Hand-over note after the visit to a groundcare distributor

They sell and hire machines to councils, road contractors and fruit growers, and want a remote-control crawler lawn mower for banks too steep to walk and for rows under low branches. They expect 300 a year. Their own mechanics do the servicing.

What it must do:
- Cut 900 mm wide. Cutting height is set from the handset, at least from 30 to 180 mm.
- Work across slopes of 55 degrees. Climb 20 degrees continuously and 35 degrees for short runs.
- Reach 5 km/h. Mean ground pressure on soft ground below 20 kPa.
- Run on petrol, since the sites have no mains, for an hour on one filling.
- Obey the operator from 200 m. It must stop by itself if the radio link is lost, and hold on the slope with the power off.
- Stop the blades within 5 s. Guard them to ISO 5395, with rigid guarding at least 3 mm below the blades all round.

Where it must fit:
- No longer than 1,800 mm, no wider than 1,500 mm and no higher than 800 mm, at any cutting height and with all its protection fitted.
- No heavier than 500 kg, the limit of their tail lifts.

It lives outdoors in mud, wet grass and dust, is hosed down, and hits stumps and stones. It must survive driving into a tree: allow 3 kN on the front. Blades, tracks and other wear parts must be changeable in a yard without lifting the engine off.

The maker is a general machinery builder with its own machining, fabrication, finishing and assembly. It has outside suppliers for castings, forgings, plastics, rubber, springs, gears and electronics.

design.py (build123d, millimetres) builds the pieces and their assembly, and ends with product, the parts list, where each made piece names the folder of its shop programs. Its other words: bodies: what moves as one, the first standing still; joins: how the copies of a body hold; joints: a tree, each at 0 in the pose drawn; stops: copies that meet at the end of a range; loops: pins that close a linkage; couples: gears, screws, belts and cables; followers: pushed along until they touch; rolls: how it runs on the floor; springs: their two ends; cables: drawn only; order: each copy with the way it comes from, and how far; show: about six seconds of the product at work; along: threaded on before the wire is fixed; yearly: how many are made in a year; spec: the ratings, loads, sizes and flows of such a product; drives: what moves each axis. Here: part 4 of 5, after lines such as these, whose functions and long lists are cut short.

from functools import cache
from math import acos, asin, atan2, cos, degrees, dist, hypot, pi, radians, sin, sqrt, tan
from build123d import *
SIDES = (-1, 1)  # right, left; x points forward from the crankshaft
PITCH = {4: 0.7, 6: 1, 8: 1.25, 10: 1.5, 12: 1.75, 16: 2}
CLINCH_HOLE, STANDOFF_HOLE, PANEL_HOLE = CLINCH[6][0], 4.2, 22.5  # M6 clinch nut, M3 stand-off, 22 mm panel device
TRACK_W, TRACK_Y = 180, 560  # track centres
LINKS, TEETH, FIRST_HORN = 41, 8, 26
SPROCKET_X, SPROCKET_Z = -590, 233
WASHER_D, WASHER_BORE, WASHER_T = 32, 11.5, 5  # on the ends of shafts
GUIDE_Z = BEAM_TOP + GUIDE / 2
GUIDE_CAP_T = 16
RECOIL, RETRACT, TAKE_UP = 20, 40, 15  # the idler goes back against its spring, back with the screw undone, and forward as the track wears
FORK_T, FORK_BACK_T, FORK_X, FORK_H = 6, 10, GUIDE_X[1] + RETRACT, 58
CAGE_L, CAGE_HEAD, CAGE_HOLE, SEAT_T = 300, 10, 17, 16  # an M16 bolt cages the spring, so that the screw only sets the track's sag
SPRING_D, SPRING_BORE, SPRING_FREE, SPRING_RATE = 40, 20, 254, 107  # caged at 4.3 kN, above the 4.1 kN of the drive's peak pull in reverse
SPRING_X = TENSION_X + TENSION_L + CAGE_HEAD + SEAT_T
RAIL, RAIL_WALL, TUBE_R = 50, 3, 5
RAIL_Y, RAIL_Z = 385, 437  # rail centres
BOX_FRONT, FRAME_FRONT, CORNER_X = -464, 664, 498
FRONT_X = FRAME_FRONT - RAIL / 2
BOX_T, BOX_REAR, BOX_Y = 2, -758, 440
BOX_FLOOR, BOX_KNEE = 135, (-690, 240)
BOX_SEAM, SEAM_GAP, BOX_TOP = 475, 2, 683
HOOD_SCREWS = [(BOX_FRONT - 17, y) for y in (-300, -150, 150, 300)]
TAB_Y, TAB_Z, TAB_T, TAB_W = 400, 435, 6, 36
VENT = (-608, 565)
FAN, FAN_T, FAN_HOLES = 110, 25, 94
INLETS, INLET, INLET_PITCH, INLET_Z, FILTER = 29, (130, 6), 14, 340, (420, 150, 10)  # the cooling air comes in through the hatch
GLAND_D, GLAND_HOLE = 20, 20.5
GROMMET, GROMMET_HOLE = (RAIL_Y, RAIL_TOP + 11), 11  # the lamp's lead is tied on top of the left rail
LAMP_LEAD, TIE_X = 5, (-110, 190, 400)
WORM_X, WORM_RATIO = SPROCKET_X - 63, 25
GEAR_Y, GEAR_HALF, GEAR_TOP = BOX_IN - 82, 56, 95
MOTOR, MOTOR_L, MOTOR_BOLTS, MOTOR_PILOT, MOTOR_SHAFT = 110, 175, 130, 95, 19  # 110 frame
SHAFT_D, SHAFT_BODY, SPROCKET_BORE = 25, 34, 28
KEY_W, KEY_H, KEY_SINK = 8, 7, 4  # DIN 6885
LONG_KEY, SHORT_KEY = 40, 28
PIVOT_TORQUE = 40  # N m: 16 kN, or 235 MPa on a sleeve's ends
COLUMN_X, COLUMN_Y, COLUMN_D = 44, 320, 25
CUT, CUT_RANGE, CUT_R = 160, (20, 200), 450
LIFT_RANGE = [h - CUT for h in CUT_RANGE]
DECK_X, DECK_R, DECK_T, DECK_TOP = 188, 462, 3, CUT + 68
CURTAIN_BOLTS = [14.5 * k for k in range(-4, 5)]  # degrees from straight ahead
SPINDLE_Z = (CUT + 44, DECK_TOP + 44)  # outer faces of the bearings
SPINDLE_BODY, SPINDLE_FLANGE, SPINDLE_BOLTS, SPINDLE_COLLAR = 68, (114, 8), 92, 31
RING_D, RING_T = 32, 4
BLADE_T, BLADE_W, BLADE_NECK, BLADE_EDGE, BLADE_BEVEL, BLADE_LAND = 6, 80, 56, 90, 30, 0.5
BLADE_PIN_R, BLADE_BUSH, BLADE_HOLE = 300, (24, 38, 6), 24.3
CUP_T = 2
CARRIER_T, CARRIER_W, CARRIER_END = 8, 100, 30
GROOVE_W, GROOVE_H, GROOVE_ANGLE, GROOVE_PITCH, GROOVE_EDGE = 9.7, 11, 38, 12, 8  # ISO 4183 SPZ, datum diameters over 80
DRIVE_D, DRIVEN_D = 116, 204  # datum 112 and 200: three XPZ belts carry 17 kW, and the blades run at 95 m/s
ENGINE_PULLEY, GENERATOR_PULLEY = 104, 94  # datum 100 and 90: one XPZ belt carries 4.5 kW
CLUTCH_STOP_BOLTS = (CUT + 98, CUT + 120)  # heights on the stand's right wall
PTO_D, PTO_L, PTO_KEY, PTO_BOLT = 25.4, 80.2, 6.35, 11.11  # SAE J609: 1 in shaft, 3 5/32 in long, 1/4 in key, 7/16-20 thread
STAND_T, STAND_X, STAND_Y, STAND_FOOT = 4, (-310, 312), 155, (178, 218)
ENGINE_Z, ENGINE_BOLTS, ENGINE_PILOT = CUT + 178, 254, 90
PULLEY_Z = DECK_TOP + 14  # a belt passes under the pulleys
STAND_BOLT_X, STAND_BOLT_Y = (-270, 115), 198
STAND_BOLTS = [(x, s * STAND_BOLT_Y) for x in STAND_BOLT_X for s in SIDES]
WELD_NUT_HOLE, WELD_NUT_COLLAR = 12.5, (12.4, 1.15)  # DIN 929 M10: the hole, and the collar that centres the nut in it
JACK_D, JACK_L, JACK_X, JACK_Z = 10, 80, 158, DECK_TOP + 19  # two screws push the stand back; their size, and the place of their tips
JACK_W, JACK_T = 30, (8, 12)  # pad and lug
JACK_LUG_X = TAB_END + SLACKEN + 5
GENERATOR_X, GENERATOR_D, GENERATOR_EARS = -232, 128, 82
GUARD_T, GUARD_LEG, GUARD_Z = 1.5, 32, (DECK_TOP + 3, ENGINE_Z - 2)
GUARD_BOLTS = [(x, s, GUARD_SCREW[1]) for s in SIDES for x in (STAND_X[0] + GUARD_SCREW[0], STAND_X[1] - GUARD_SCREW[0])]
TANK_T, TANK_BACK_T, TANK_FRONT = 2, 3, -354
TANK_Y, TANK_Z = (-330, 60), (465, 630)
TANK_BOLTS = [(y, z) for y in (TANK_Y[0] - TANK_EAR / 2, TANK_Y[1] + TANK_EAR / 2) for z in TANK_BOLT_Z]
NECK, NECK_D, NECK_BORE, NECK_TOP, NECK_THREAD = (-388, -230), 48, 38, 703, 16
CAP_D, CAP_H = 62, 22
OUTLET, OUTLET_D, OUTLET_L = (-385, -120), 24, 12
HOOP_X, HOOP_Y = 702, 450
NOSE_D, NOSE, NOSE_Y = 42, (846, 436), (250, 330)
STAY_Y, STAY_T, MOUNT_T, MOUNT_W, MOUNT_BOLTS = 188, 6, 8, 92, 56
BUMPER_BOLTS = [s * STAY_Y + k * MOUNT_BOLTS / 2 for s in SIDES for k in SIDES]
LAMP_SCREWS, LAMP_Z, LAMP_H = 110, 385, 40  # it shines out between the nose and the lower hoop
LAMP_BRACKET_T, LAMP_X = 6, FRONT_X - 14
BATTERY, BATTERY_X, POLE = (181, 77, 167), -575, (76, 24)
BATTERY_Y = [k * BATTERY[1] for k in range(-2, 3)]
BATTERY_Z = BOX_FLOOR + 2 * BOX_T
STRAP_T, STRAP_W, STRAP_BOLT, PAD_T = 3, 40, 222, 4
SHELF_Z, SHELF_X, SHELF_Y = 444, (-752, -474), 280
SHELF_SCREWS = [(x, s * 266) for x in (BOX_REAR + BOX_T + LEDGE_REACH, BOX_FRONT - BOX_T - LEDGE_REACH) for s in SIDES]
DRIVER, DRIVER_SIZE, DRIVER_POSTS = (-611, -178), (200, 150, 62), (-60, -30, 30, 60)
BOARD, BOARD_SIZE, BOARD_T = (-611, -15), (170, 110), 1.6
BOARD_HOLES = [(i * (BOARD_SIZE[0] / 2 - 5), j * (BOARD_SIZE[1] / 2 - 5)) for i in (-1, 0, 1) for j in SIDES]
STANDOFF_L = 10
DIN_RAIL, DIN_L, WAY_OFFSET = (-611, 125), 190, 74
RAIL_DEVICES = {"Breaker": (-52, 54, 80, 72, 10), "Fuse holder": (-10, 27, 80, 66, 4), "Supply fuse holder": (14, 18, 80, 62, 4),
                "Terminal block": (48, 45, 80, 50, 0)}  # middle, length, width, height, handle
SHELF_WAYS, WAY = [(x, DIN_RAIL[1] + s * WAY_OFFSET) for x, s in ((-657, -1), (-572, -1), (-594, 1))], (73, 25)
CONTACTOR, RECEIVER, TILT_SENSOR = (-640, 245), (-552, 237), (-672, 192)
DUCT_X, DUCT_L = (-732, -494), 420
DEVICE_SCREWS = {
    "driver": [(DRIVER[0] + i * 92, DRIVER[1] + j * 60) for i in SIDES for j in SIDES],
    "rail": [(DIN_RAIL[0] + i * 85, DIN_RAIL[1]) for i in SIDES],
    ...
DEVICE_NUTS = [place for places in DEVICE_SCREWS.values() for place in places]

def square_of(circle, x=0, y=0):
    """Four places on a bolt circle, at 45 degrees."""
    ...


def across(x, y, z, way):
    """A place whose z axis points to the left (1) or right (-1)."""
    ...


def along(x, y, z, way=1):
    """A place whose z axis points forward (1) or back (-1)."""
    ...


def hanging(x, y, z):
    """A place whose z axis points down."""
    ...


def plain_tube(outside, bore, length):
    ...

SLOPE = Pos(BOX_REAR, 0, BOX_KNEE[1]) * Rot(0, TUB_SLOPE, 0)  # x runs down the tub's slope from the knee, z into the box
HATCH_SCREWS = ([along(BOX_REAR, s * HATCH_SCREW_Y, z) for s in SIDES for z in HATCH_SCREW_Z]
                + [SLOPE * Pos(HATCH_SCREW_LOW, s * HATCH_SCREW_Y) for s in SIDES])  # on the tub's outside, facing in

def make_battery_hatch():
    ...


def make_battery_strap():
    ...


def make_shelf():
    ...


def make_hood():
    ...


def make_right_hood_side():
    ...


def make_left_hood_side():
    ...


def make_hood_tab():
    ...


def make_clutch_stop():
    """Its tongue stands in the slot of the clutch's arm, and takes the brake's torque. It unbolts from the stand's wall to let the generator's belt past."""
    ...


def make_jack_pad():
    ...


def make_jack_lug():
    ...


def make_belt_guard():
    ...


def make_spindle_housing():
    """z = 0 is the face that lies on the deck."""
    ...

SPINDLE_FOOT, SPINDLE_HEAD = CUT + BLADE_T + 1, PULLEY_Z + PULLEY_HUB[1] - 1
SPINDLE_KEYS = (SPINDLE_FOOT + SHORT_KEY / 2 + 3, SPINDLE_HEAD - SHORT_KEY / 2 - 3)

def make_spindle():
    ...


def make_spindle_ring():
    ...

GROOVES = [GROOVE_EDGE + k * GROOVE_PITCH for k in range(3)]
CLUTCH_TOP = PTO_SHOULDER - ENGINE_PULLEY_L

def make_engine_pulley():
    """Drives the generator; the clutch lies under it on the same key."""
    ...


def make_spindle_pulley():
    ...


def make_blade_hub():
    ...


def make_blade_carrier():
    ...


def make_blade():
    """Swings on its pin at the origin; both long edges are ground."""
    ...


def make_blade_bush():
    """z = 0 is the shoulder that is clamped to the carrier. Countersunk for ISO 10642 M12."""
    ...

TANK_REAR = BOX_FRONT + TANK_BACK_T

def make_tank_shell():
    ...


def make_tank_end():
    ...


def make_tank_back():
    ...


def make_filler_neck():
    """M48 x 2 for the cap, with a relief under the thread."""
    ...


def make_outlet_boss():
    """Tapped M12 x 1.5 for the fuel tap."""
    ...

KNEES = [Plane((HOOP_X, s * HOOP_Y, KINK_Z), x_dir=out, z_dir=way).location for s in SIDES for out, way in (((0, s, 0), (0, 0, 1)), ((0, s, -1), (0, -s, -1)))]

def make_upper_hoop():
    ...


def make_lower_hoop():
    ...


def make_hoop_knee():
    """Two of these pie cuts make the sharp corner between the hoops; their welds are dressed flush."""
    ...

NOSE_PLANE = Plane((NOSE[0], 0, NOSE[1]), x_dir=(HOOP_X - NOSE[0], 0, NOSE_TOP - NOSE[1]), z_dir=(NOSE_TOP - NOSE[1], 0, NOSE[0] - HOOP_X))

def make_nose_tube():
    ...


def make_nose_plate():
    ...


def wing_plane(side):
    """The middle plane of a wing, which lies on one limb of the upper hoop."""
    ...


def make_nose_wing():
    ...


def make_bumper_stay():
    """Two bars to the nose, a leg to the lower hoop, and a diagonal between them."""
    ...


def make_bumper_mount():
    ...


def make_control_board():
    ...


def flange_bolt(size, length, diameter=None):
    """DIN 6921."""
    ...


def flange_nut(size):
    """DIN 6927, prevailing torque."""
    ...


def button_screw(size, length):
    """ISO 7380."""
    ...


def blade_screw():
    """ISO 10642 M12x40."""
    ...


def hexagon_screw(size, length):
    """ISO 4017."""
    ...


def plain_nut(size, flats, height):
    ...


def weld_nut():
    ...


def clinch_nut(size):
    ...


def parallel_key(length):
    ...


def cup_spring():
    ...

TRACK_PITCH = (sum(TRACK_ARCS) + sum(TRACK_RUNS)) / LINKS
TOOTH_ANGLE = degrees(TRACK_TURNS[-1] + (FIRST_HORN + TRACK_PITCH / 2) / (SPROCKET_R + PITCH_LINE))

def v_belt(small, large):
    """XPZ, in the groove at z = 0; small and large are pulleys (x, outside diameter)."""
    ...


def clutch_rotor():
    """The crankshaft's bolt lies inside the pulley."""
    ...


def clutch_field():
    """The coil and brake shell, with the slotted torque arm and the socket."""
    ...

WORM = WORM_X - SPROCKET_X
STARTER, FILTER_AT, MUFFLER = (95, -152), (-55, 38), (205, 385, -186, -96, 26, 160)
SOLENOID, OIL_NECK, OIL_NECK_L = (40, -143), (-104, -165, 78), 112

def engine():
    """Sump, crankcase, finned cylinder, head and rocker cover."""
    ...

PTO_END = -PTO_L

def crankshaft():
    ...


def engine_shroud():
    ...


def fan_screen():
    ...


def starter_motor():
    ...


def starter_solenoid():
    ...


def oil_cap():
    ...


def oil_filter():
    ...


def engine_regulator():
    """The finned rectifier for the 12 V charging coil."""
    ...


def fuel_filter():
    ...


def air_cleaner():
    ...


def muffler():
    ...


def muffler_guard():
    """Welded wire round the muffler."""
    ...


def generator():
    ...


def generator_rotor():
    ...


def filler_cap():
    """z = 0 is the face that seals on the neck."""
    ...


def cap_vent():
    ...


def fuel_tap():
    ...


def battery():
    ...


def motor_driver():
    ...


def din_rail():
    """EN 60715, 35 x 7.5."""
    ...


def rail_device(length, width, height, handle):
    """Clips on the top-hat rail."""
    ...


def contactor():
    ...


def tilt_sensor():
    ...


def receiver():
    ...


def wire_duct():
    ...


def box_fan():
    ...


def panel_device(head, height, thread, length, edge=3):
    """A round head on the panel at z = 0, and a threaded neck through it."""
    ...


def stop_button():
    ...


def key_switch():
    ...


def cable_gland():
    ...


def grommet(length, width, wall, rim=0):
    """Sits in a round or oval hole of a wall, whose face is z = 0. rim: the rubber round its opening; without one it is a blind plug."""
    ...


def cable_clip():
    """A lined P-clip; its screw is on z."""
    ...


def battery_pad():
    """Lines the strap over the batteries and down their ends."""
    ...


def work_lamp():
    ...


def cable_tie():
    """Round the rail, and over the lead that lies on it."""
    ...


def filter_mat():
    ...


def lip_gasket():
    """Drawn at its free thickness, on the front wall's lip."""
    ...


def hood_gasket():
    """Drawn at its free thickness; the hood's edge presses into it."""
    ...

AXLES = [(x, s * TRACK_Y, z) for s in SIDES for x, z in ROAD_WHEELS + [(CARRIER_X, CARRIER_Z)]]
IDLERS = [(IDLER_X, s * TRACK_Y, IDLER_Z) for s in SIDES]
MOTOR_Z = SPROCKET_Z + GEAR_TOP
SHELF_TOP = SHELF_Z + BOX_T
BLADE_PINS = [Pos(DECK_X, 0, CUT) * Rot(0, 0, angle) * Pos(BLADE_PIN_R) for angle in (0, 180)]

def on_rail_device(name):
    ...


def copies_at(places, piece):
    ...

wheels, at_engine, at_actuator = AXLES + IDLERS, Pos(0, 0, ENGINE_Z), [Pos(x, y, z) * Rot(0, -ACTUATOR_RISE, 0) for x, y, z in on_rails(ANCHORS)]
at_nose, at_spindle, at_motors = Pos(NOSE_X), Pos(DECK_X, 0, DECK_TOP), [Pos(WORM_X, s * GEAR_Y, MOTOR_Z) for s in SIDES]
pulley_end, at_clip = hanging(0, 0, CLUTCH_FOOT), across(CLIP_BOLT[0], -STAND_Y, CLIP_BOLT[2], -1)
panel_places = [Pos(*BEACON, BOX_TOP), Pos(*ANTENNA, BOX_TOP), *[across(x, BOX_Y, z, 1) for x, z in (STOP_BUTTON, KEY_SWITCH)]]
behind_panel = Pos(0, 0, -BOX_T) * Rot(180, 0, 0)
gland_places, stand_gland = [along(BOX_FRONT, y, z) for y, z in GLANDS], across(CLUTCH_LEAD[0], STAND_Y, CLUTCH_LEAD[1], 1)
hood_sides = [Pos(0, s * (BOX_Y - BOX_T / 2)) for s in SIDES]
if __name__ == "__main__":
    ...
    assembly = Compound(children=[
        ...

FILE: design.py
        *copies_at([hanging(x, y, DECK_TOP - DECK_T) for x, y in STAND_BOLTS], weld_nut()),  # Stand weld nut
        *copies_at([Pos(JACK_X - JACK_T[0], s * STAND_BOLT_Y, JACK_Z) for s in SIDES], make_jack_pad()),  # Jack pad
        *copies_at([Pos(JACK_LUG_X, s * STAND_BOLT_Y, JACK_Z) for s in SIDES], make_jack_lug()),  # Jack lug
        *copies_at([along(JACK_X + JACK_L, s * STAND_BOLT_Y, JACK_Z) for s in SIDES], hexagon_screw(JACK_D, JACK_L)),  # Jack screw
        *copies_at([along(JACK_LUG_X + JACK_T[1], s * STAND_BOLT_Y, JACK_Z) for s in SIDES], plain_nut(JACK_D, 16, 8.4)),  # Jack lock nut
        Pos() * make_clutch_stop(),  # Clutch stop-1
        *copies_at([across(0, -STAND_Y, z, -1) for z in CLUTCH_STOP_BOLTS], flange_bolt(6, 12)),  # Clutch stop bolt
        *copies_at([Pos(STAND_X[0]) * Rot(0, 0, 180), Pos(STAND_X[1])], make_belt_guard()),  # Belt guard
        *copies_at([across(x, s * (STAND_Y + GUARD_T), z, s) for x, s, z in GUARD_BOLTS], flange_bolt(6, 12)),  # Guard bolt
        at_clip * cable_clip(),  # Cable clip-1
        at_clip * Pos(0, 0, 2) * flange_bolt(6, 12),  # Clip bolt-1
        at_spindle * make_spindle_housing(),  # Spindle housing-1
        *copies_at([at_spindle * hanging(x, y, -DECK_T) for x, y in square_of(SPINDLE_BOLTS)], flange_bolt(8, 12)),  # Spindle bolt
        Pos(DECK_X, 0, SPINDLE_FOOT) * make_spindle(),  # Spindle-1
        *copies_at([Pos(DECK_X, 0, z) for z in (SPINDLE_Z[0] - RING_T, SPINDLE_Z[1])], make_spindle_ring()),  # Spindle ring
        *copies_at([Pos(DECK_X + SHAFT_D / 2 - KEY_SINK, 0, z) for z in SPINDLE_KEYS], parallel_key(SHORT_KEY)),  # Spindle key
        Pos(DECK_X, 0, PULLEY_Z) * make_spindle_pulley(),  # Spindle pulley-1
        Pos(DECK_X, 0, CUT + BLADE_T) * make_blade_hub(),  # Blade hub-1
        Pos(DECK_X, 0, CUT + BLADE_T) * make_blade_carrier(),  # Blade carrier-1
        *copies_at(BLADE_PINS, make_blade()),  # Blade
        *copies_at([pin * Pos(0, 0, BLADE_T) for pin in BLADE_PINS], make_blade_bush()),  # Blade bush
        *copies_at([pin * Pos(0, 0, -CUP_T) for pin in BLADE_PINS], cup_spring()),  # Cup spring
        *copies_at([pin * hanging(0, 0, 0.06 - CUP_T - BLADE_BUSH[2]) for pin in BLADE_PINS], blade_screw()),  # Blade screw
        *copies_at([pin * Pos(0, 0, BLADE_T + CARRIER_T) for pin in BLADE_PINS], flange_nut(12)),  # Blade lock nut

        at_engine * engine(),  # Engine-1
        at_engine * crankshaft(),  # Crankshaft-1
        at_engine * engine_shroud(),  # Engine shroud-1
        at_engine * fan_screen(),  # Engine fan screen-1
        at_engine * starter_motor(),  # Starter motor-1
        at_engine * starter_solenoid(),  # Starter solenoid-1
        at_engine * Pos(OIL_NECK) * Pos(0, 0, OIL_NECK_L) * oil_cap(),  # Oil cap-1
        at_engine * across(FILTER_AT[0], -120, FILTER_AT[1], -1) * oil_filter(),  # Oil filter-1
        at_engine * Pos(-66, -120, 110) * engine_regulator(),  # Engine regulator-1
        at_engine * Pos(-16, -136, 126) * fuel_filter(),  # Fuel filter-1
        at_engine * air_cleaner(),  # Air cleaner-1
        at_engine * muffler(),  # Muffler-1
        at_engine * muffler_guard(),  # Muffler guard-1
        *copies_at([hanging(x, y, ENGINE_Z - STAND_T) for x, y in square_of(ENGINE_BOLTS)], flange_bolt(10, 25)),  # Engine bolt
        Pos(0, 0, CLUTCH_TOP) * make_engine_pulley(),  # Engine pulley-1
        Pos() * clutch_rotor(),  # Clutch rotor-1
        Pos() * clutch_field(),  # Clutch field-1
        pulley_end * Pos(0, 0, WASHER_T) * flange_bolt(10, 25.4, PTO_BOLT),  # Pulley bolt-1
        *copies_at([Pos(0, 0, PULLEY_Z + z) for z in GROOVES], v_belt((0, DRIVE_D), (DECK_X, DRIVEN_D))),  # Cutter belt
        Pos(0, 0, CLUTCH_TOP + GROOVE_EDGE) * v_belt((GENERATOR_X, GENERATOR_PULLEY), (0, ENGINE_PULLEY)),  # Generator belt-1
        Pos(GENERATOR_X, 0, ENGINE_Z) * generator(),  # Generator-1
        Pos(GENERATOR_X, 0, ENGINE_Z) * generator_rotor(),  # Generator rotor-1
        *copies_at([Pos(GENERATOR_X, s * GENERATOR_EARS, ENGINE_Z + 12) for s in SIDES], flange_bolt(8, 30)),  # Generator bolt
        *copies_at([hanging(GENERATOR_X, s * GENERATOR_EARS, ENGINE_Z - STAND_T) for s in SIDES], flange_nut(8)),  # Generator lock nut

        Pos() * make_tank_shell(),  # Tank shell-1
        *copies_at([Pos(0, TANK_Y[0] + TANK_T), Pos(0, TANK_Y[1] - TANK_T)], make_tank_end()),  # Tank end
        Pos(BOX_FRONT) * make_tank_back(),  # Tank back-1
        Pos(*NECK, TANK_Z[1]) * make_filler_neck(),  # Filler neck-1
        hanging(*OUTLET, TANK_Z[0]) * make_outlet_boss(),  # Outlet boss-1
        Pos(*NECK, NECK_TOP) * filler_cap(),  # Filler cap-1
        Pos(NECK[0] + 12, NECK[1], NECK_TOP + CAP_H - NECK_THREAD) * cap_vent(),  # Cap vent-1
        hanging(*OUTLET, TANK_Z[0] - OUTLET_L) * fuel_tap(),  # Fuel tap-1
        *copies_at([along(TANK_REAR, y, z) for y, z in TANK_BOLTS], flange_bolt(6, 10)),  # Tank bolt

        Pos(HOOP_X) * make_upper_hoop(),  # Upper hoop-1
        Pos(HOOP_X) * make_lower_hoop(),  # Lower hoop-1
        *copies_at(KNEES, make_hoop_knee()),  # Hoop knee
        NOSE_PLANE.location * make_nose_tube(),  # Nose tube-1
        NOSE_PLANE.offset(NOSE_D / 2).location * make_nose_plate(),  # Nose plate-1
        *copies_at([wing_plane(s).location for s in SIDES], make_nose_wing()),  # Nose wing
        *copies_at([Pos(0, s * STAY_Y) for s in SIDES], make_bumper_stay()),  # Bumper stay
        *copies_at([Pos(FRAME_FRONT, s * STAY_Y, RAIL_Z) for s in SIDES], make_bumper_mount()),  # Bumper mount
        *copies_at([along(FRAME_FRONT - RAIL, y, RAIL_Z, -1) for y in BUMPER_BOLTS], flange_bolt(12, 80)),  # Bumper bolt
        *copies_at([along(FRAME_FRONT + MOUNT_T, y, RAIL_Z) for y in BUMPER_BOLTS], flange_nut(12)),  # Bumper lock nut
        Pos(LAMP_X, 0, LAMP_Z) * work_lamp(),  # Work lamp-1
        *copies_at([along(LAMP_X + 3, k * LAMP_SCREWS / 2, LAMP_Z) for k in SIDES], flange_bolt(6, 10)),  # Lamp bolt
        *copies_at([Pos(x, RAIL_Y, RAIL_Z) for x in TIE_X] + [Pos(FRONT_X, STAY_Y / 2, RAIL_Z) * Rot(0, 0, 90)], cable_tie()),  # Cable tie

        *copies_at([Pos(BATTERY_X, y, BATTERY_Z) for y in BATTERY_Y[1:]], battery()),  # Drive battery
        Pos(BATTERY_X, BATTERY_Y[0], BATTERY_Z) * battery(),  # Starter battery-1
        Pos(BATTERY_X, 0, BOX_FLOOR + BOX_T) * make_battery_strap(),  # Battery strap-1
        *copies_at([hanging(BATTERY_X, s * STRAP_BOLT, BOX_FLOOR) for s in SIDES], flange_bolt(6, 12)),  # Strap bolt
        Pos(BATTERY_X, 0, BATTERY_Z + BATTERY[2]) * battery_pad(),  # Battery pad-1
        Pos() * make_battery_hatch(),  # Battery hatch-1
        Pos(BOX_REAR, 0, INLET_Z) * filter_mat(),  # Filter mat-1
        *copies_at([place * behind_panel for place in HATCH_SCREWS], button_screw(6, 10)),  # Hatch screw
        Pos(0, 0, SHELF_Z) * make_shelf(),  # Shelf-1
        *copies_at([Pos(x, y, SHELF_TOP) for x, y in SHELF_SCREWS], flange_bolt(6, 10)),  # Shelf bolt
        *copies_at([hanging(x, y, SHELF_Z) for x, y in DEVICE_NUTS], clinch_nut(4)),  # Device clinch nut
        *copies_at([Pos(x, y, SHELF_TOP) for x, y in SHELF_WAYS], grommet(*WAY, BOX_T, 1.5)),  # Shelf grommet
        Pos(*DRIVER, SHELF_TOP) * motor_driver(),  # Motor driver-1
        Pos(*DIN_RAIL, SHELF_TOP) * din_rail(),  # DIN rail-1
        on_rail_device("Breaker") * rail_device(*RAIL_DEVICES["Breaker"][1:]),  # Breaker-1
        on_rail_device("Fuse holder") * rail_device(*RAIL_DEVICES["Fuse holder"][1:]),  # Fuse holder-1
        on_rail_device("Supply fuse holder") * rail_device(*RAIL_DEVICES["Supply fuse holder"][1:]),  # Supply fuse holder-1
        on_rail_device("Terminal block") * rail_device(*RAIL_DEVICES["Terminal block"][1:]),  # Terminal block-1
        Pos(*CONTACTOR, SHELF_TOP) * contactor(),  # Contactor-1
        Pos(*RECEIVER, SHELF_TOP) * receiver(),  # Receiver-1
        Pos(*TILT_SENSOR, SHELF_TOP) * tilt_sensor(),  # Tilt sensor-1
        *copies_at([Pos(x, 0, SHELF_TOP) for x in DUCT_X], wire_duct()),  # Wire duct
        *copies_at([Pos(x, y, SHELF_TOP + (1 if device == "rail" else 3)) for device, places in DEVICE_SCREWS.items() for x, y in places], button_screw(4, 8)),  # Device screw
        *copies_at([Pos(BOARD[0] + x, BOARD[1] + y, SHELF_Z) for x, y in BOARD_HOLES], plain_tube(STANDOFF_HOLE, 3, STANDOFF_L)),  # Stand-off
        Pos(*BOARD, SHELF_Z + STANDOFF_L) * make_control_board(),  # Control board-1
        *copies_at([Pos(BOARD[0] + x, BOARD[1] + y, SHELF_Z + STANDOFF_L + BOARD_T) for x, y in BOARD_HOLES], button_screw(3, 8)),  # Board screw
        *copies_at(gland_places + [stand_gland], cable_gland()),  # Cable gland
        *copies_at([place * behind_panel for place in gland_places] + [stand_gland * hanging(0, 0, -STAND_T)], plain_nut(GLAND_D, 26, 5)),  # Gland nut
        along(BOX_FRONT, *GROMMET) * grommet(GROMMET_HOLE, GROMMET_HOLE, BOX_T, 2),  # Grommet-1

        Pos() * make_hood(),  # Hood-1
        hood_sides[0] * make_right_hood_side(),  # Right hood side-1
        hood_sides[1] * make_left_hood_side(),  # Left hood side-1
        *copies_at([Pos(BOX_REAR + BOX_T, s * TAB_Y, TAB_Z) for s in SIDES], make_hood_tab()),  # Hood tab
        Pos() * hood_gasket(),  # Hood gasket-1
        Pos() * lip_gasket(),  # Lip gasket-1
        *copies_at([Pos(x, y, BOX_TOP) for x, y in HOOD_SCREWS], button_screw(6, 10)),  # Hood screw
        *copies_at([along(BOX_REAR, s * TAB_Y, TAB_Z, -1) for s in SIDES], flange_bolt(6, 10)),  # Hood bolt
        *copies_at([across(VENT[0], s * (BOX_Y - BOX_T), VENT[1], -s) for s in SIDES], box_fan()),  # Box fan
        *copies_at([across(x, s * BOX_Y, z, s) for s in SIDES for x, z in square_of(FAN_HOLES * sqrt(2), *VENT)], button_screw(4, 10)),  # Fan screw
        panel_places[0] * panel_device(28, 16, 22, 30),  # Indicator lamp-1
        panel_places[1] * panel_device(50, 15, 22, 12, 8),  # Antenna-1
        panel_places[2] * stop_button(),  # Emergency stop button-1
        panel_places[3] * key_switch(),  # Key switch-1
        *copies_at([place * behind_panel for place in panel_places], plain_nut(22, 28, 5)),  # Panel nut
    ])


# ================================================================ The product
BLACK, ZINC, YELLOW_ZINC = "#1c1d1f paint", "zinc steel", "brass"
S235, S355, DC01, TURNING = "mild steel S235", "structural steel S355", "steel DC01", "free-cutting steel 11SMnPb30"


def thread(male, diameter, start, end, pitch=None):
    return {"male": male, "d": diameter, "pitch": pitch or PITCH[diameter], "from": list(start), "to": list(end)}


def made(material, finish, *names, **more):
    return {name: {"folder": name.lower().replace(" ", "_"), "material": material, "finish": finish, **more} for name in names}


def bought(name, grams, finish, material="steel", threads=()):
    return {"bought": name, "grams": grams, "finish": finish, "material": material, **({"threads": list(threads)} if threads else {})}


def bolts(size, length, *names, lock="", grade=10.9):
    entry = {"bought": f"hexagon flange bolt DIN 6921 M{size}x{length} {grade}{lock}", "finish": ZINC, "material": "steel",
             "threads": [thread(True, size, (0, 0, 0), (0, 0, -length))]}
    return {name: entry for name in names}


def nuts(size, *names):
    entry = {"bought": f"prevailing-torque flange lock nut DIN 6927 M{size}", "finish": ZINC, "material": "steel", "threads": [thread(False, size, (0, 0, 0), (0, 0, size))]}
    return {name: entry for name in names}


def standard(name, *names):
    return {piece: {"bought": name} for piece in names}


ENGINE = "petrol motor, four-stroke engine 452 cc 12 kW 3600 rpm, vertical shaft, electric start with solenoid, pulse fuel pump, 12 V 10 A charging coil"
GEARBOX = f"worm gearbox size 63, {WORM_RATIO}:1, oil bath, lip seals, output flange FA"
TRACK_MOTOR = "brushless motor 48 V 1500 W at 3000 rpm, 4100 rpm at most, with Hall sensor encoder and 10 N m spring brake"
ACTUATOR = "linear actuator 12 V 60 W 2500 N, stroke 100, self-locking screw, adjustable limit switches, overload cut-out, Hall encoder, suppressed"
GENERATOR = "generator 56 V 2.5 kW with regulator and SPZ pulley"
CLUTCH = "electromagnetic blade clutch and brake 12 V 48 W, 80 N m, brake 12 N m, 1 in bore, SPZ pulley 3 x 112"
FILLER = "fuel cap M48x2 with NBR seal and vent valve"
LOCKED, ON_SLEEVE = ", thread lock", f", tightened to {PIVOT_TORQUE} N m"

pieces = {
    **made(S235, BLACK, "Rail", "Frame corner", "Front member", "Rear member", "Rear upright", "Front upright", "Crush tube", "Rail boss", "Carrier bracket",
           "Rope eye", "Skirt post", "Bearing post", "Drive gusset", "Front gusset", "Tension guide", "Cover seat", "Cover bridge", "Lamp bracket", "Side plate", "Shelf ledge", "Hood tab",
           "Idler slider", "Fork cheek", "Bearing plate", "Post socket", "Socket brace", "Deck top", "Deck wall", "Deck rib", "Deck stringer", "Deck lug", "Lug boss",
           "Curtain strip", "Engine stand", "Clutch stop", "Jack pad", "Battery strap", "Track beam", "Stop pad", "Guide retainer"),
    **made(S235, BLACK, "Jack lug", threads=[thread(False, JACK_D, (0, 0, 0), (JACK_T[1], 0, 0))]),
    **made(S235, BLACK, "Guide cap", threads=[thread(False, 16, (0, 0, 0), (0, 0, GUIDE_CAP_T))]),
    **made(S355, BLACK, "Crank plate", "Link plate", "Blade carrier", "Blade hub", "Idler hub", "Tie bar", "Actuator bracket", "Clevis plate", "Fork back"),
    **made(S235, "#14161b paint", "Upper hoop", "Lower hoop", "Hoop knee", "Nose tube", "Bumper mount"),
    **made(S355, "#14161b paint", "Bumper stay"),
    **made(DC01, "#14161b paint", "Nose plate", "Nose wing"),
    **made(DC01, BLACK, "Box floor", "Box front", "Battery tray", "Hood", "Right hood side", "Left hood side", "Right skirt", "Left skirt", "Right lift cover", "Left lift cover",
           "Belt guard", "Battery hatch", "Idler rim"),
    **made("galvanised steel DX51D", ZINC, "Shelf", "Guide shim"),
    **made(S355, YELLOW_ZINC, "Wheel hub"),
    **made(DC01, YELLOW_ZINC, "Wheel rim"),
    **made(S235, YELLOW_ZINC, "Stop sleeve"),
    **made(S235, ZINC, "Spring seat"),
    **made("steel C45", ZINC, "Wheel axle", "Crank sleeve", "Link sleeve", "Anchor sleeve", "Clevis sleeve", "Engine pulley", "Spindle housing"),
    **made("steel C45", "blackened steel", "Bearing housing", "Blade bush"),
    **made(TURNING, ZINC, "Axle collar", "Sprocket spacer", "Spindle ring", "Crank boss", "End washer"),
    **made("alloy steel 42CrMo4", ZINC, "Drive shaft", "Spindle"),
    **made("ductile iron", BLACK, "Sprocket"),
    **made("cast iron", "blackened steel", "Spindle pulley"),
    **made("hardened shaft steel", "chrome", "Guide post"),
    **made("aluminium 6061-T6", BLACK, "Guide block"),
    **made("wear steel 450 HB", BLACK, "Blade"),
    **made("rubber EPDM", "black rubber", "Front curtain"),
    **made("aluminium 5052-H32", "aluminium", "Tank shell", "Tank end", "Tank back"),
    **made("aluminium 6061-T6", "aluminium", "Filler neck", "Outlet boss"),
    **made("FR4", "green plastic", "Control board"),

    **bolts(6, 10, "Tank bolt", "Lamp bolt", "Shelf bolt", "Hood bolt", "Cover bolt", lock=LOCKED),
    **bolts(6, 12, "Guard bolt", "Clip bolt", "Strap bolt", "Clutch stop bolt", lock=LOCKED),
    **bolts(6, 20, "Curtain bolt"),
    **bolts(8, 12, "Skirt bolt", "Spindle bolt", lock=LOCKED),
    **bolts(8, 25, "Housing bolt", lock=LOCKED),
    **bolts(8, 30, "Generator bolt"),
    **bolts(10, 30, "Gearbox bolt"),
    **bolts(10, 20, "Stand bolt", "Plate bolt", "Stop screw", lock=LOCKED),
    **bolts(10, 25, "Axle bolt", "End bolt", "Post bolt", "Engine bolt", lock=LOCKED),
    **bolts(12, 60, "Clevis bolt", lock=ON_SLEEVE, grade=8.8),
    **bolts(12, 80, "Anchor bolt", lock=ON_SLEEVE, grade=8.8),
    **bolts(12, 90, "Crank bolt", lock=ON_SLEEVE, grade=8.8),
    **bolts(12, 80, "Bumper bolt"),
    **bolts(12, 80, "Guide bolt", lock=LOCKED),
    **bolts(12, 100, "Link bolt", lock=ON_SLEEVE, grade=8.8),
    **nuts(6, "Curtain lock nut"),
    **nuts(8, "Generator lock nut"),
    **nuts(10, "Gearbox lock nut"),
    **nuts(12, "Pivot lock nut", "Blade lock nut", "Bumper lock nut"),
    **standard("ISO4017 M16x120", "Tension screw"), **standard("ISO4032 M16", "Tension lock nut"), **standard("ISO7380 M10x25 thread lock", "Idler screw"),
    **standard("ISO4762 M8x25 thread lock", "Motor screw"), **standard("ISO7380 M6x8 thread lock", "Cover screw"), **standard("ISO7380 M6x10 thread lock", "Hood screw", "Hatch screw"),
    **standard("ISO7380 M4x8 nylon patch", "Device screw"), **standard("ISO7380 M4x10 nylon patch", "Fan screw"), **standard("ISO7380 M3x8 nylon patch", "Board screw"),
    **standard("ISO10642 M12x40", "Blade screw"), **standard("ISO7380 M6x12 thread lock", "Retainer screw"),
    **standard(f"ISO4017 M{JACK_D}x{JACK_L}", "Jack screw"), **standard(f"ISO4032 M{JACK_D}", "Jack lock nut"),
    **standard("CLINCH M6", "Clinch nut"), **standard("CLINCH M4", "Device clinch nut"), **standard("STANDOFF M3x10", "Stand-off"),
    **standard("BEARING 6204", "Wheel bearing 2RS inner", "Wheel bearing 2RS outer"), **standard("BEARING 6205", "Shaft bearing 2RS inner", "Shaft bearing 2RS outer"),
    "Pulley bolt": bought("hexagon flange bolt 7/16-20 x 1 in, thread lock", 35, ZINC, threads=[thread(True, PTO_BOLT, (0, 0, 0), (0, 0, -25.4), 1.27)]),
    "Drive key": bought("parallel key DIN 6885 A 8x7x40", 17, "steel"),
    "Spindle key": bought("parallel key DIN 6885 A 8x7x28", 12, "steel"),
    "Stand weld nut": bought("hexagon weld nut DIN 929 M10", 10, BLACK, threads=[thread(False, 10, (0, 0, -WELD_NUT_COLLAR[1]), (0, 0, 8))]),
    "Cage bolt": bought(f"hexagon screw DIN 933 M16x{CAGE_L} 8.8, threaded to the head", 430, ZINC, threads=[thread(True, 16, (0, 0, 0), (0, 0, -CAGE_L))]),
    "Cage lock nut": bought("prevailing-torque lock nut DIN 980 M16", 35, ZINC, threads=[thread(False, 16, (0, 0, 0), (0, 0, 16))]),
    "Recoil spring": bought(f"die spring ISO 10243 {SPRING_D} x {SPRING_BORE} x {SPRING_FREE}, extra heavy, {SPRING_RATE} N/mm, free length {SPRING_FREE}", 1150, "yellow paint", "spring steel"),
    "Pivot bush": bought("flanged plain bearing bush 16x18x12, PTFE-lined bronze", 7, "bronze", "bronze"),
    "Guide bush": bought("self-aligning linear ball bearing 25 x 40 x 58, 0.5 degrees each way, with wipers, 6.7 kN", 130, "steel"),
    "Cup spring": bought("disc spring DIN 2093 C 50 x 25.4 x 1.25, free height 2.85", 14, "blackened steel", "spring steel"),
    "Track": bought(f"rubber track {TRACK_W} x {TRACK_PITCH:.0f} x {LINKS} with steel cords and cores", 28300, "#26282c rubber", "rubber"),  # moulded to order: its pitch is no stock size
    "Cutter belt": bought("V-belt XPZ 875, matched", 55, "black rubber", "rubber"),
    "Generator belt": bought("V-belt XPZ 762", 50, "black rubber", "rubber"),
    "Clutch rotor": bought(CLUTCH, 2600, ZINC),
    "Clutch field": bought(CLUTCH, 900, "black paint"),
    "Gearbox": bought(GEARBOX, 3300, "#34373b paint", "aluminium", [thread(False, 8, (x, y, GEAR_TOP), (x, y, GEAR_TOP - 14)) for x, y in square_of(MOTOR_BOLTS, WORM)]),
    "Gearbox flange": bought(GEARBOX, 800, "#34373b paint", "aluminium"),
    "Worm wheel": bought(GEARBOX, 2100, "bronze", "bronze"),
    "Worm": bought(GEARBOX, 700, "steel"),
    "Track motor": bought(TRACK_MOTOR, 5200, "black paint", "aluminium"),
    "Motor rotor": bought(TRACK_MOTOR, 2300, "steel"),
    "Motor brake": bought(TRACK_MOTOR, 1500, "black paint"),
    "Actuator": bought(ACTUATOR, 1700, "aluminium", "aluminium"),
    "Actuator rod": bought(ACTUATOR, 450, "stainless steel", "stainless steel"),
    "Engine": bought(ENGINE, 20500, "#45474a paint", "aluminium", [thread(False, 10, (x, y, 0), (x, y, 26)) for x, y in square_of(ENGINE_BOLTS)]),
    "Crankshaft": bought(ENGINE, 7000, "steel", threads=[thread(False, PTO_BOLT, (0, 0, PTO_END), (0, 0, PTO_END + 30), 1.27)]),
    "Engine shroud": bought(ENGINE, 1400, "#85868f plastic", "PP"),
    "Engine fan screen": bought(ENGINE, 200, "#b5302a plastic", "PP"),
    "Starter motor": bought(ENGINE, 1800, "aluminium", "aluminium"),
    "Starter solenoid": bought(ENGINE, 400, "black paint"),
    "Oil cap": bought(ENGINE, 30, "yellow plastic", "PA6"),
    "Oil filter": bought(ENGINE, 250, "black paint"),
    "Engine regulator": bought(ENGINE, 120, "black paint", "aluminium"),
    "Fuel filter": bought(ENGINE, 25, "#6fb4e6 plastic", "PA6"),
    "Air cleaner": bought(ENGINE, 1100, "black plastic", "PP"),
    "Muffler": bought(ENGINE, 2100, "#b9b4a6 paint"),
    "Muffler guard": bought(ENGINE, 450, "black paint"),
    "Generator": bought(GENERATOR, 3800, "#b9b4a6 paint", "aluminium"),
    "Generator rotor": bought(GENERATOR, 2700, "steel"),
    "Filler cap": bought(FILLER, 40, "#38b4ea plastic", "HDPE", [thread(False, NECK_D, (0, 0, -NECK_THREAD), (0, 0, 0), 2)]),
    "Cap vent": bought(FILLER, 10, "grey plastic", "acetal"),
    "Fuel tap": bought("fuel tap M12x1.5 with 6 mm hose barb and clip", 60, ZINC, "zinc", [thread(True, 12, (0, 0, 0), (0, 0, 1 - OUTLET_L), 1.5)]),
    "Drive battery": bought("sealed lead-acid battery 12 V 20 Ah", 6000, "#2a2c30 plastic", "ABS"),
    "Starter battery": bought("sealed lead-acid starter battery 12 V 20 Ah", 6000, "#2a2c30 plastic", "ABS"),
    "Motor driver": bought("dual brushless motor driver 48 V 2 x 120 A peak, set to 85 A, with fan and brake outputs", 1900, "black paint", "aluminium"),
    "DIN rail": bought("top-hat rail EN 60715 35 x 7.5 x 190", 62, ZINC),
    "Breaker": bought("DC circuit breaker and isolator 80 V 200 A, two poles bridged in parallel, for DIN rail", 330, "white plastic", "PA6"),
    "Fuse holder": bought("fuse holder 14 x 51 with 50 A fuse, for DIN rail", 120, "white plastic", "PA6"),
    "Supply fuse holder": bought("switch-fuse holder 10 x 38 with 25 A fuse, for DIN rail", 60, "white plastic", "PA6"),
    "Terminal block": bought("single-pole distribution terminal block 250 A, 12 ways, for DIN rail", 420, "grey plastic", "PA6"),
    "Contactor": bought("DC contactor 48 V 200 A, 12 V coil, with 470 ohm 10 W precharge resistor", 430, "black plastic", "PBT"),
    "Receiver": bought("radio receiver 2.4 GHz 5 V, S.BUS, 500 m, with external antenna socket", 30, "black plastic", "ABS"),
    "Tilt sensor": bought("inclinometer sensor 5 V, 90 degrees each way, output 0.5 to 4.5 V, keyed socket", 40, "black plastic", "ABS"),
    "Wire duct": bought("slotted wire duct 25 x 30 x 420", 70, "grey plastic", "PVC"),
    "Box fan": bought("exhaust fan 110 x 110 x 25, 12 V 6 W", 200, "black paint", "aluminium", [thread(False, 4, (x, y, 0), (x, y, FAN_T)) for x, y in square_of(FAN_HOLES * sqrt(2))]),
    "Indicator lamp": bought("panel indicator lamp 22 mm, LED 12 V 0.3 W, amber", 20, "#f08a3c plastic", "PC", [thread(True, 22, (0, 0, 0), (0, 0, -30), 1.5)]),
    "Antenna": bought("puck antenna 2.4 GHz, M22 stud", 45, "black plastic", "ASA", [thread(True, 22, (0, 0, 0), (0, 0, -12), 1.5)]),
    "Emergency stop button": bought("emergency stop button 22 mm, 2 NC contacts, 10 A", 60, "red plastic", "PA6", [thread(True, 22, (0, 0, 0), (0, 0, -40), 1.5)]),
    "Key switch": bought("key switch 22 mm, 1 NO contact, 10 A, IP65", 70, "black plastic", "PA6", [thread(True, 22, (0, 0, 0), (0, 0, -40), 1.5)]),
    "Panel nut": bought("panel nut M22x1.5", 4, "black plastic", "PA6", [thread(False, 22, (0, 0, 0), (0, 0, 5), 1.5)]),
    "Cable gland": bought("cable gland M20x1.5 for 6 to 13 mm", 12, "black plastic", "PA6", [thread(True, GLAND_D, (0, 0, 0), (0, 0, -10), 1.5)]),
    "Gland nut": bought("gland lock nut M20x1.5", 3, "black plastic", "PA6", [thread(False, GLAND_D, (0, 0, 0), (0, 0, 5), 1.5)]),
    "Grommet": bought("grommet 7 x 11 x 2", 1, "black rubber", "rubber"),
    "Cable tie": {**bought("cable tie 4.8 x 250, UV-proof", 2, "black plastic", "PA6"), "flexible": True},
    "Filter mat": bought("washable filter foam 420 x 150 x 10 with self-adhesive border", 20, "grey foam", "foam"),
    "Lip gasket": bought("self-adhesive foam gasket tape 24 x 0.75", 3, "grey foam", "foam"),
    "Shelf grommet": bought("oval edge grommet 73 x 25 x 2", 4, "black rubber", "rubber"),
    "Deck plug": bought("blind grommet 40 x 3", 9, "black rubber", "rubber"),
    "Cable clip": bought("rubber-lined P-clip DIN 3016 20 x 15", 14, ZINC),
    "Battery pad": bought("self-adhesive EPDM foam strip 40 x 6", 12, "grey foam", "foam"),  # drawn as the strap squeezes it, to 4
    "Work lamp": bought("LED work lamp 12 V 18 W, IP67", 220, "black paint", "aluminium"),
    "Hood gasket": bought("self-adhesive EPDM foam gasket 3 mm", 10, "grey foam", "foam"),
}


def nth(name, *numbers):
    return [f"{name}-{k}" for k in numbers]


def first(name, count):
    return nth(name, *range(1, count + 1))


def pair(name, k):
    """The k-th pair of copies: the one toward the right, then the one toward the left."""
    return nth(name, 2 * k - 1, 2 * k)


def four(name, k):
    return nth(name, *range(4 * k - 3, 4 * k + 1))


def put(copies, way=(0, 0, 1), travel=60):
    return {"put": [copies] if isinstance(copies, str) else copies, "from": list(way), "travel": travel}


def led(copies, *moves):
    """Several straight moves, from its place outward."""
    return {"put": [copies] if isinstance(copies, str) else copies, "path": [list(move) for move in moves]}


def from_both_sides(copies, travel=60):
    return [put(copy, (0, s, 0), travel) for copy, s in zip(copies, SIDES)]


def group(name, steps):
    return {"group": name, "steps": steps}


def join(kind, piece, *others):
    return [[piece, other, kind] for other in others]


def hinge(name, on, at, axis=(0, 1, 0), **more):
    return {"name": name, "type": "hinge", "on": on, "moves": name, "at": list(at), "axis": list(axis), **more}


FORWARD, BACK, ABOVE, BELOW = (1, 0, 0), (-1, 0, 0), (0, 0, 1), (0, 0, -1)
HANDS = {1: "right", 2: "left"}
bodies, joins, joints, stops, loops, couples, followers, springs, drives = {"chassis": []}, [], [], [], [], [], [], [], []

# ---- The deck; all welds are MIG fillets and seams, the tank's are TIG
ENGINE_PARTS = [f"{name}-1" for name in ("Engine", "Engine shroud", "Engine fan screen", "Starter motor", "Starter solenoid", "Oil cap", "Oil filter", "Engine regulator", "Fuel filter",
                                        "Air cleaner", "Muffler", "Muffler guard")]
STAND_NUTS = nth("Clinch nut", *range(17, 22))
bodies["deck"] = (ENGINE_PARTS + [f"{name}-1" for name in ("Deck top", "Deck wall", "Front curtain", "Curtain strip", "Engine stand", "Clutch stop", "Clutch field", "Spindle housing",
                                                           "Generator", "Generator belt", "Deck plug", "Cable clip", "Clip bolt")]
                  + [copy for name, count in (("Deck rib", 2), ("Deck stringer", 4), ("Deck lug", 8), ("Lug boss", 4), ("Curtain bolt", 9), ("Curtain lock nut", 9), ("Stand bolt", 4),
                                              ("Cutter belt", 3), ("Jack pad", 2), ("Jack lug", 2), ("Jack screw", 2), ("Jack lock nut", 2), ("Socket brace", 6),
                                              ("Stand weld nut", 4), ("Belt guard", 2), ("Guard bolt", 4), ("Clutch stop bolt", 2), ("Spindle bolt", 4), ("Engine bolt", 4), ("Generator bolt", 2),
                                              ("Generator lock nut", 2), ("Guide post", 2), ("Post socket", 2), ("Stop sleeve", 2), ("Post bolt", 2)) for copy in first(name, count)]
                  + pair("Shaft bearing 2RS outer", 2) + pair("End washer", 3) + pair("End bolt", 3) + nth("Pivot bush", *range(25, 33)) + STAND_NUTS + ["Cable gland-9", "Gland nut-9"])
bodies["crankshaft"] = ["Crankshaft-1", "Engine pulley-1", "Clutch rotor-1", "End washer-7", "Pulley bolt-1"]
bodies["generator"] = ["Generator rotor-1"]
bodies["cutter"] = (["Spindle-1", "Spindle pulley-1", "Blade hub-1", "Blade carrier-1"] + pair("Shaft bearing 2RS inner", 2) + pair("End washer", 2) + pair("End bolt", 2)
                    + [copy for name in ("Spindle ring", "Spindle key", "Blade bush", "Cup spring", "Blade screw", "Blade lock nut") for copy in first(name, 2)])
joints += [{"name": "lift", "type": "slide", "on": "chassis", "moves": "deck", "at": [COLUMN_X, 0, RAIL_Z], "axis": [0, 0, 1], "range": LIFT_RANGE,
            "holds_by": ["Actuator-1", "Actuator rod-1"]},
           hinge("crankshaft", "deck", (0, 0, ENGINE_Z), ABOVE), hinge("cutter", "deck", (DECK_X, 0, DECK_TOP), ABOVE), hinge("generator", "deck", (GENERATOR_X, 0, ENGINE_Z), ABOVE)]
stops += [{"joint": "lift", "at": LIFT_RANGE[0], "between": ["End washer-5", "Guide block-1"]}, {"joint": "lift", "at": LIFT_RANGE[1], "between": ["Stop sleeve-1", "Guide retainer-1"]}]
couples += [{"follows": "cutter", "drive": "crankshaft", "between": ["Spindle pulley-1", "Clutch rotor-1"], "belt": "Cutter belt-1"},
            {"follows": "generator", "drive": "crankshaft", "between": ["Generator rotor-1", "Engine pulley-1"], "belt": "Generator belt-1"}]
drives += [{"joint": "crankshaft", "by": ["Engine-1", "Crankshaft-1"], "rated": 30, "peak": 32, "speed": 3600 * 6}]
for k, pin in enumerate(BLADE_PINS, 1):
    bodies[f"blade {k}"] = [f"Blade-{k}"]
    joints.append(hinge(f"blade {k}", "cutter", pin.position, ABOVE, holds_by=[f"Cup spring-{k}", f"Blade-{k}"]))

joins += (join("weld", "Deck top-1", "Deck wall-1", *first("Deck rib", 2), *first("Deck stringer", 4), *first("Deck lug", 8), *first("Post socket", 2),
               *first("Socket brace", 6), *first("Jack lug", 2), *first("Stand weld nut", 4))
          + [weld for k in (1, 2) for weld in join("weld", f"Post socket-{k}", *nth("Socket brace", 3 * k - 2, 3 * k - 1, 3 * k))] + join("weld", "Engine stand-1", *first("Jack pad", 2))
          + [weld for rib in first("Deck rib", 2) for weld in join("weld", rib, *first("Deck stringer", 4))]
          + join("weld", "Blade carrier-1", "Blade hub-1") + join("press", "Engine stand-1", *STAND_NUTS)
          + join("press", "Spindle housing-1", *pair("Shaft bearing 2RS outer", 2)) + join("press", "Spindle-1", *pair("Shaft bearing 2RS inner", 2), *first("Spindle key", 2))
          + [[f"Stop sleeve-{k}", f"Post socket-{k}", "rests"] for k in (1, 2)])

deck_steps = [put("Deck top-1"), put(first("Stand weld nut", 4), BELOW), put(["Deck wall-1"], BELOW, 100), put(first("Deck rib", 2), BELOW), put(first("Deck stringer", 4), BELOW),
              put(first("Post socket", 2)), put(first("Socket brace", 6) + first("Jack lug", 2))]
for k in range(1, 5):
    joins += join("weld", f"Lug boss-{k}", *pair("Deck lug", k))
    deck_steps += [group(f"lug {k}", [put(f"Lug boss-{k}"), *from_both_sides(pair("Deck lug", k), 20)]), put(f"@lug {k}")]
deck_steps += [step for k in range(13, 17) for step in from_both_sides(pair("Pivot bush", k), 20)]
deck_steps += [
    put(first("Guide post", 2), ABOVE, 80), put(first("Post bolt", 2), BELOW), put(first("Stop sleeve", 2), ABOVE, 320),
    group("spindle", [put("Spindle housing-1"), put(["Shaft bearing 2RS inner-3", "Shaft bearing 2RS outer-3"], BELOW), put("Spindle-1", ABOVE, 130),
                      put(["Shaft bearing 2RS inner-4", "Shaft bearing 2RS outer-4"]), put("Spindle ring-1", BELOW), put("Spindle ring-2"), put(first("Spindle key", 2), FORWARD, 20)]),
    put("@spindle", ABOVE, 100), put(first("Spindle bolt", 4), BELOW), put("Spindle pulley-1"), put("End washer-4"), put("End bolt-4"), put("Deck plug-1", BELOW),
    group("power unit", [put("Engine stand-1"), put(first("Jack pad", 2)), put("Cable gland-9", (0, 1, 0), 20), put("Gland nut-9", (0, -1, 0), 20),
                         put(STAND_NUTS[:2] + STAND_NUTS[4:], (0, 1, 0), 10), put(STAND_NUTS[2:4], (0, -1, 0), 10),
                         put(ENGINE_PARTS + ["Crankshaft-1"], ABOVE, 100), put(first("Engine bolt", 4), BELOW), put("Engine pulley-1", BELOW, 100),
                         put(["Clutch rotor-1", "Clutch field-1"], BELOW, 100), put("End washer-7", BELOW), put("Pulley bolt-1", BELOW),
                         led("Clutch stop-1", (0, 1, 0), (0, 0, -60)), put(first("Clutch stop bolt", 2), (0, -1, 0), 20),
                         put(["Generator-1", "Generator rotor-1"]), put(first("Generator bolt", 2)), put(first("Generator lock nut", 2), BELOW),
                         {"put": ["Generator belt-1"], "in_place": "wound"}]),  # the belts are endless, and laid on slack
    put("@power unit", ABOVE, 400), {"put": first("Cutter belt", 3), "in_place": "wound"},
    *[step for k in (1, 2) for step in (group(f"jack {k}", [put(f"Jack screw-{k}"), put(f"Jack lock nut-{k}", BACK)]), put(f"@jack {k}", FORWARD))], put(first("Stand bolt", 4), ABOVE, 30),
    put("Belt guard-1", BACK), put("Belt guard-2", FORWARD), put(pair("Guard bolt", 1), (0, -1, 0), 20), put(pair("Guard bolt", 2), (0, 1, 0), 20),
    put("Cable clip-1", (0, -1, 0)), put("Clip bolt-1", (0, -1, 0), 20), put("Front curtain-1", FORWARD), put("Curtain strip-1", FORWARD),
    *[put(f"{name}-{k}", (way * cos(radians(angle)), way * sin(radians(angle)), 0), 30) for k, angle in enumerate(CURTAIN_BOLTS, 1) for name, way in (("Curtain bolt", 1), ("Curtain lock nut", -1))],
    group("rotor", [put("Blade carrier-1"), put("Blade hub-1"), put(first("Blade", 2), BELOW), put(first("Cup spring", 2), BELOW), put(first("Blade bush", 2), BELOW),
                    put(first("Blade screw", 2), BELOW), put(first("Blade lock nut", 2))]),
    put("@rotor", BELOW), put("End washer-3", BELOW), put("End bolt-3", BELOW)]

# ---- The welded chassis
order = [put("Rear member-1"), *from_both_sides(first("Rail", 2)), put(first("Frame corner", 2)), put("Front member-1", FORWARD), put(four("Crush tube", 2), FORWARD),
         put("Lamp bracket-1", BELOW)]
joins += join("weld", "Rear member-1", *first("Rail", 2)) + join("weld", "Front member-1", *first("Frame corner", 2), *four("Crush tube", 2), "Lamp bracket-1")
for k, s in enumerate(SIDES, 1):
    out = (0, s, 0)
    order += [put(pair("Crush tube", k) + pair("Rail boss", k), out), put([f"Rear upright-{k}", f"Front upright-{k}"], BELOW), put(f"Track beam-{k}", BELOW),
              put([f"Carrier bracket-{k}", f"Bearing post-{k}", f"Tension guide-{k}"], out, 150), put(f"Guide cap-{k}", BACK, 20), put(pair("Skirt post", k) + pair("Rope eye", k) + [f"Stop pad-{k}"], out),
              put(f"Front gusset-{k}", (0, -s, 0), 100)]
    joins += (join("weld", f"Rail-{k}", f"Frame corner-{k}", f"Rear upright-{k}", f"Front upright-{k}", *pair("Crush tube", k), *pair("Rail boss", k), *pair("Rope eye", k), *pair("Actuator bracket", k))
              + join("weld", f"Track beam-{k}", f"Rear upright-{k}", f"Front upright-{k}", f"Carrier bracket-{k}", f"Bearing post-{k}", f"Tension guide-{k}", f"Drive gusset-{k}", *pair("Skirt post", k))
              + join("weld", f"Tension guide-{k}", f"Guide cap-{k}", f"Stop pad-{k}") + join("weld", f"Front gusset-{k}", f"Front upright-{k}", f"Track beam-{k}", f"Tension guide-{k}")
              + join("weld", f"Cover seat-{k}", *pair("Actuator bracket", k), "Box front-1") + join("weld", f"Cover bridge-{k}", *pair("Actuator bracket", k))
              + join("weld", f"Side plate-{k}", "Box floor-1", "Box front-1", f"Drive gusset-{k}") + join("weld", f"Drive gusset-{k}", f"Rear upright-{k}")
              + join("weld", "Box front-1", f"Rail-{k}"))
joins += (join("weld", "Box floor-1", "Box front-1", *pair("Shelf ledge", 1), "Battery tray-1") + join("weld", "Box front-1", *pair("Shelf ledge", 2), "Rear member-1")
          + join("press", "Box floor-1", *nth("Clinch nut", *range(11, 17))) + join("press", "Box front-1", *nth("Clinch nut", *range(3, 11))))
order += [group("box front", [put("Box front-1"), put(nth("Clinch nut", 3, 4, 5, 6), BACK, 10), put(nth("Clinch nut", 7, 8, 9, 10), BELOW, 10), put(pair("Shelf ledge", 2), BACK)]),
          group("tub", [put("Box floor-1"), put(nth("Clinch nut", 11, 12, 13, 14), FORWARD, 10), put(pair("Clinch nut", 8), Plane(SLOPE).z_dir, 10), put("Battery tray-1"),
                        put(pair("Shelf ledge", 1), FORWARD), put("@box front", FORWARD), *from_both_sides(first("Side plate", 2))]),
          put("@tub", BACK), put(first("Drive gusset", 2), BACK, 320), put(first("Actuator bracket", 4), ABOVE, 90), put(first("Cover seat", 2) + first("Cover bridge", 2))]

# ---- Running gear and track drives
PAST_LIP = [(0, 0, 300), (-60, 0, 0), (0, 0, 260)]
NUT_WAYS = [[(0, 0, -20), (160, 0, 0), *PAST_LIP], [(-75, 0, 0)], [(54, 0, 0), *PAST_LIP], [(54, 0, 0), *PAST_LIP]]  # round the gearbox's neck, on an open spanner
for k, s in enumerate(SIDES, 1):
    hand, out, inward = HANDS[k], (0, s, 0), (0, -s, 0)
    fork, sprocket, motor, cage, screw = [f"{hand} {name}" for name in ("idler fork", "sprocket", "motor", "spring cage", "tension screw")]
    bodies[screw], bodies[cage] = [f"Tension screw-{k}"], [f"{name}-{k}" for name in ("Cage bolt", "Spring seat", "Recoil spring", "Cage lock nut")]
    bodies[fork] = [f"Idler slider-{k}", f"Fork back-{k}", *pair("Fork cheek", k)]
    bodies[sprocket] = [f"{name}-{k}" for name in ("Sprocket", "Drive shaft", "Worm wheel", "Sprocket spacer", "Shaft bearing 2RS inner", "End washer", "End bolt")] + pair("Drive key", k)
    bodies[motor] = [f"Motor rotor-{k}", f"Worm-{k}"]
    on_axis, turns = {"at": [FORK_X, s * TRACK_Y, GUIDE_Z], "axis": [1, 0, 0]}, 360 / PITCH[16]
    joints += [{"name": screw, "type": "screw", "on": "chassis", "moves": screw, **on_axis, "pitch": PITCH[16], "range": [-RETRACT * turns, TAKE_UP * turns],
                "holds_by": [f"Tension lock nut-{k}", f"Tension screw-{k}"]},
               {"name": cage, "type": "slide", "on": "chassis", "moves": cage, **on_axis, "range": [-RETRACT, TAKE_UP]},
               {"name": fork, "type": "slide", "on": cage, "moves": fork, **on_axis, "range": [-RECOIL, 0]},
               hinge(sprocket, "chassis", (SPROCKET_X, s * TRACK_Y, SPROCKET_Z)), hinge(motor, "chassis", (WORM_X, s * GEAR_Y, MOTOR_Z), ABOVE)]
    followers.append({"joint": cage, "between": [f"Cage bolt-{k}", f"Tension screw-{k}"], "toward": -1})  # the track pushes it back
    stops += [{"joint": fork, "at": -RECOIL, "between": [f"Idler slider-{k}", f"Spring seat-{k}"]}, {"joint": fork, "at": 0, "between": [f"Fork back-{k}", f"Cage lock nut-{k}"]}]
    springs.append({"copy": f"Recoil spring-{k}", "from": [cage, [SPRING_X, s * TRACK_Y, GUIDE_Z]], "to": [fork, [FORK_X, s * TRACK_Y, GUIDE_Z]]})
    couples.append({"follows": motor, "drive": sprocket, "ratio": WORM_RATIO, "between": [f"Worm-{k}", f"Worm wheel-{k}"], "unit": True})
    drives.append({"joint": sprocket, "by": [f"Track motor-{k}", f"Motor rotor-{k}"], "rated": 95, "peak": 210, "speed": 980, "brake": True})
    joins += join("weld", f"Fork back-{k}", f"Idler slider-{k}", *pair("Fork cheek", k)) + join("press", f"Drive shaft-{k}", f"Shaft bearing 2RS inner-{k}", *pair("Drive key", k))
    for n, title in zip([*range(5 * k - 4, 5 * k + 1), 10 + k], ["road wheel 1", "road wheel 2", "road wheel 3", "road wheel 4", "carrier roller", "idler"]):
        wheel, axle = f"{hand} {title}", f"Wheel axle-{n}"
        hub, cups = (f"Idler hub-{k}", pair("Idler rim", k)) if n > 10 else (f"Wheel hub-{n}", pair("Wheel rim", n))
        inner, outer = pair("Wheel bearing 2RS inner", n), pair("Wheel bearing 2RS outer", n)
        bodies[wheel] = [hub, *cups, *outer]
        joints.append(hinge(wheel, fork if n > 10 else "chassis", (AXLES + IDLERS)[n - 1]))
        couples.append({"follows": wheel, "drive": sprocket, "between": [cups[0], f"Sprocket-{k}"], "belt": f"Track-{k}"})
        joins += join("weld", hub, *cups) + join("press", hub, *outer)
        order.append(group(wheel, [put(hub), *from_both_sides(cups), put([inner[0], outer[0]], (0, -1, 0), 30), put(axle, (0, 1, 0), 140), put([inner[1], outer[1]], (0, 1, 0), 30),
                                   *from_both_sides(pair("Axle collar", n), 15), *from_both_sides(pair("Idler screw", k) if n > 10 else pair("Axle bolt", n), 30)]))  # tightened in the slots
        if n > 10:
            bodies[fork] += [axle, *inner, *pair("Axle collar", n), *pair("Idler screw", k)]
            order.append(group(fork, [put(f"Fork back-{k}"), *from_both_sides(pair("Fork cheek", k), 20), put(f"Idler slider-{k}", BACK),
                                      put(f"Recoil spring-{k}", BACK, 220), put(f"Spring seat-{k}", BACK), put(f"Cage bolt-{k}", BACK, 320), put(f"Cage lock nut-{k}", FORWARD, 140),
                                      put(f"@{wheel}", FORWARD, 130)]))
        else:
            order.append(put(f"@{wheel}", ABOVE if "carrier" in title else BELOW, 140))
    gear = [f"{name}-{k}" for name in ("Gearbox", "Gearbox flange", "Worm wheel", "Worm")]
    order += [
        put(f"@{fork}", FORWARD, 280), put(f"Stop screw-{k}", out, 30),
        group(f"{hand} tensioner", [put(f"Tension screw-{k}"), put(f"Tension lock nut-{k}", FORWARD)]), put(f"@{hand} tensioner", BACK, 90),
        group(f"{hand} gear motor", [put(gear), put([f"Track motor-{k}", f"Motor rotor-{k}", f"Motor brake-{k}"]), put(four("Motor screw", k), ABOVE, 30)]),
        led(f"@{hand} gear motor", (0, -12 * s, 0), (0, 0, 550)), *[led(nut, (0, -2 * s, 0), *way) for nut, way in zip(four("Gearbox lock nut", k), NUT_WAYS)],
        put(four("Gearbox bolt", k), out, 35),
        group(f"{hand} drive shaft", [put(f"Drive shaft-{k}"), put(pair("Drive key", k), (cos(radians(TOOTH_ANGLE)), 0, sin(radians(TOOTH_ANGLE))), 15), put(f"Sprocket-{k}", out, 90),
                                      put(f"Sprocket spacer-{k}", out, 40), put(f"Bearing housing-{k}", out, 40), put([f"Shaft bearing 2RS inner-{k}", f"Shaft bearing 2RS outer-{k}"], out, 30),
                                      put(f"End washer-{k}", out, 10), put(f"End bolt-{k}", out, 30)]),
        put(f"@{hand} drive shaft", out, 350), put(f"Bearing plate-{k}", out), put(four("Plate bolt", k) + four("Housing bolt", k), out, 30)]

# ---- The box's inside, and the tank
SHELF_DEVICES = ["Motor driver-1", "DIN rail-1", "Contactor-1", "Receiver-1", "Tilt sensor-1", *first("Wire duct", 2)]
joins += (join("press", "Shelf-1", *first("Stand-off", 6), *first("Device clinch nut", 16)) + join("glue", "Battery pad-1", "Battery strap-1")
          + join("press", "Battery strap-1", *pair("Clinch nut", 1)) + join("glue", "Filter mat-1", "Battery hatch-1") + join("glue", "Lip gasket-1", "Box front-1")
          + join("snap", "DIN rail-1", *[f"{name}-1" for name in RAIL_DEVICES])
          + join("weld", "Tank shell-1", *first("Tank end", 2), "Tank back-1", "Filler neck-1", "Outlet boss-1") + join("weld", "Tank back-1", *first("Tank end", 2))
          + join("weld", "Hood-1", "Right hood side-1", "Left hood side-1", *first("Hood tab", 2)) + join("glue", "Hood gasket-1", *first("Side plate", 2)))
order += [
    *[led(f"Cable gland-{k}", (12, 0, 0), (0, -60 * s, 0), (0, 0, 60)) for k, s in enumerate(SIDES, 1)], put(nth("Cable gland", *range(3, 9)), FORWARD, 20),
    led(first("Gland nut", 8), (-80, 0, 0), (0, 0, 340)), led("Grommet-1", (-45, 0, 0), (0, 0, 260)),
    group("strap", [put("Battery strap-1"), put(pair("Clinch nut", 1), ABOVE, 10), put("Battery pad-1", BELOW, 180)]),
    *[led(copy, (0, 0, 30), (-300, 0, 0)) for copy in first("Drive battery", 4) + ["Starter battery-1", "@strap"]],
    put(first("Strap bolt", 2), BELOW, 20), group("hatch", [put("Battery hatch-1"), put("Filter mat-1", FORWARD)]), put("@hatch", BACK),
    put(first("Hatch screw", 4), BACK, 20), put(pair("Hatch screw", 3), -Plane(SLOPE).z_dir, 20),
    group("control panel", [put("Shelf-1"), put(first("Stand-off", 6) + first("Device clinch nut", 16), BELOW, 15), put(first("Shelf grommet", 3), ABOVE, 30), put(SHELF_DEVICES),
                            put(first("Device screw", 16), ABOVE, 15), put("Control board-1"), put(first("Board screw", 6), ABOVE, 15)]),
    led("@control panel", (-2, 0, 0), (0, 0, 48), (-40, 0, 0), (0, 0, 220)), put(first("Shelf bolt", 4), ABOVE, 280), put([f"{name}-1" for name in RAIL_DEVICES], ABOVE, 260),
    group("tank", [put("Tank shell-1"), put("Filler neck-1"), put("Outlet boss-1", BELOW), *from_both_sides(first("Tank end", 2), 20), put("Tank back-1", BACK), put("Fuel tap-1", BELOW, 20),
                   put(["Filler cap-1", "Cap vent-1"], ABOVE, 30)])]

# ---- The lift
for k, s in enumerate(SIDES, 1):
    guide = f"{HANDS[k]} guide"
    order += [group(guide, [put(f"Guide block-{k}"), put(f"Guide bush-{k}", BELOW, 65), put(f"Guide retainer-{k}", BELOW), put(pair("Retainer screw", k), BELOW, 20)]),
              put([f"Guide shim-{k}"], (0, -s, 0)), put(f"@{guide}", (0, -s, 0), 100), put(pair("Guide bolt", k), (0, s, 0), 90)]
order += [group("deck", deck_steps), put("@deck", BELOW, 620)]
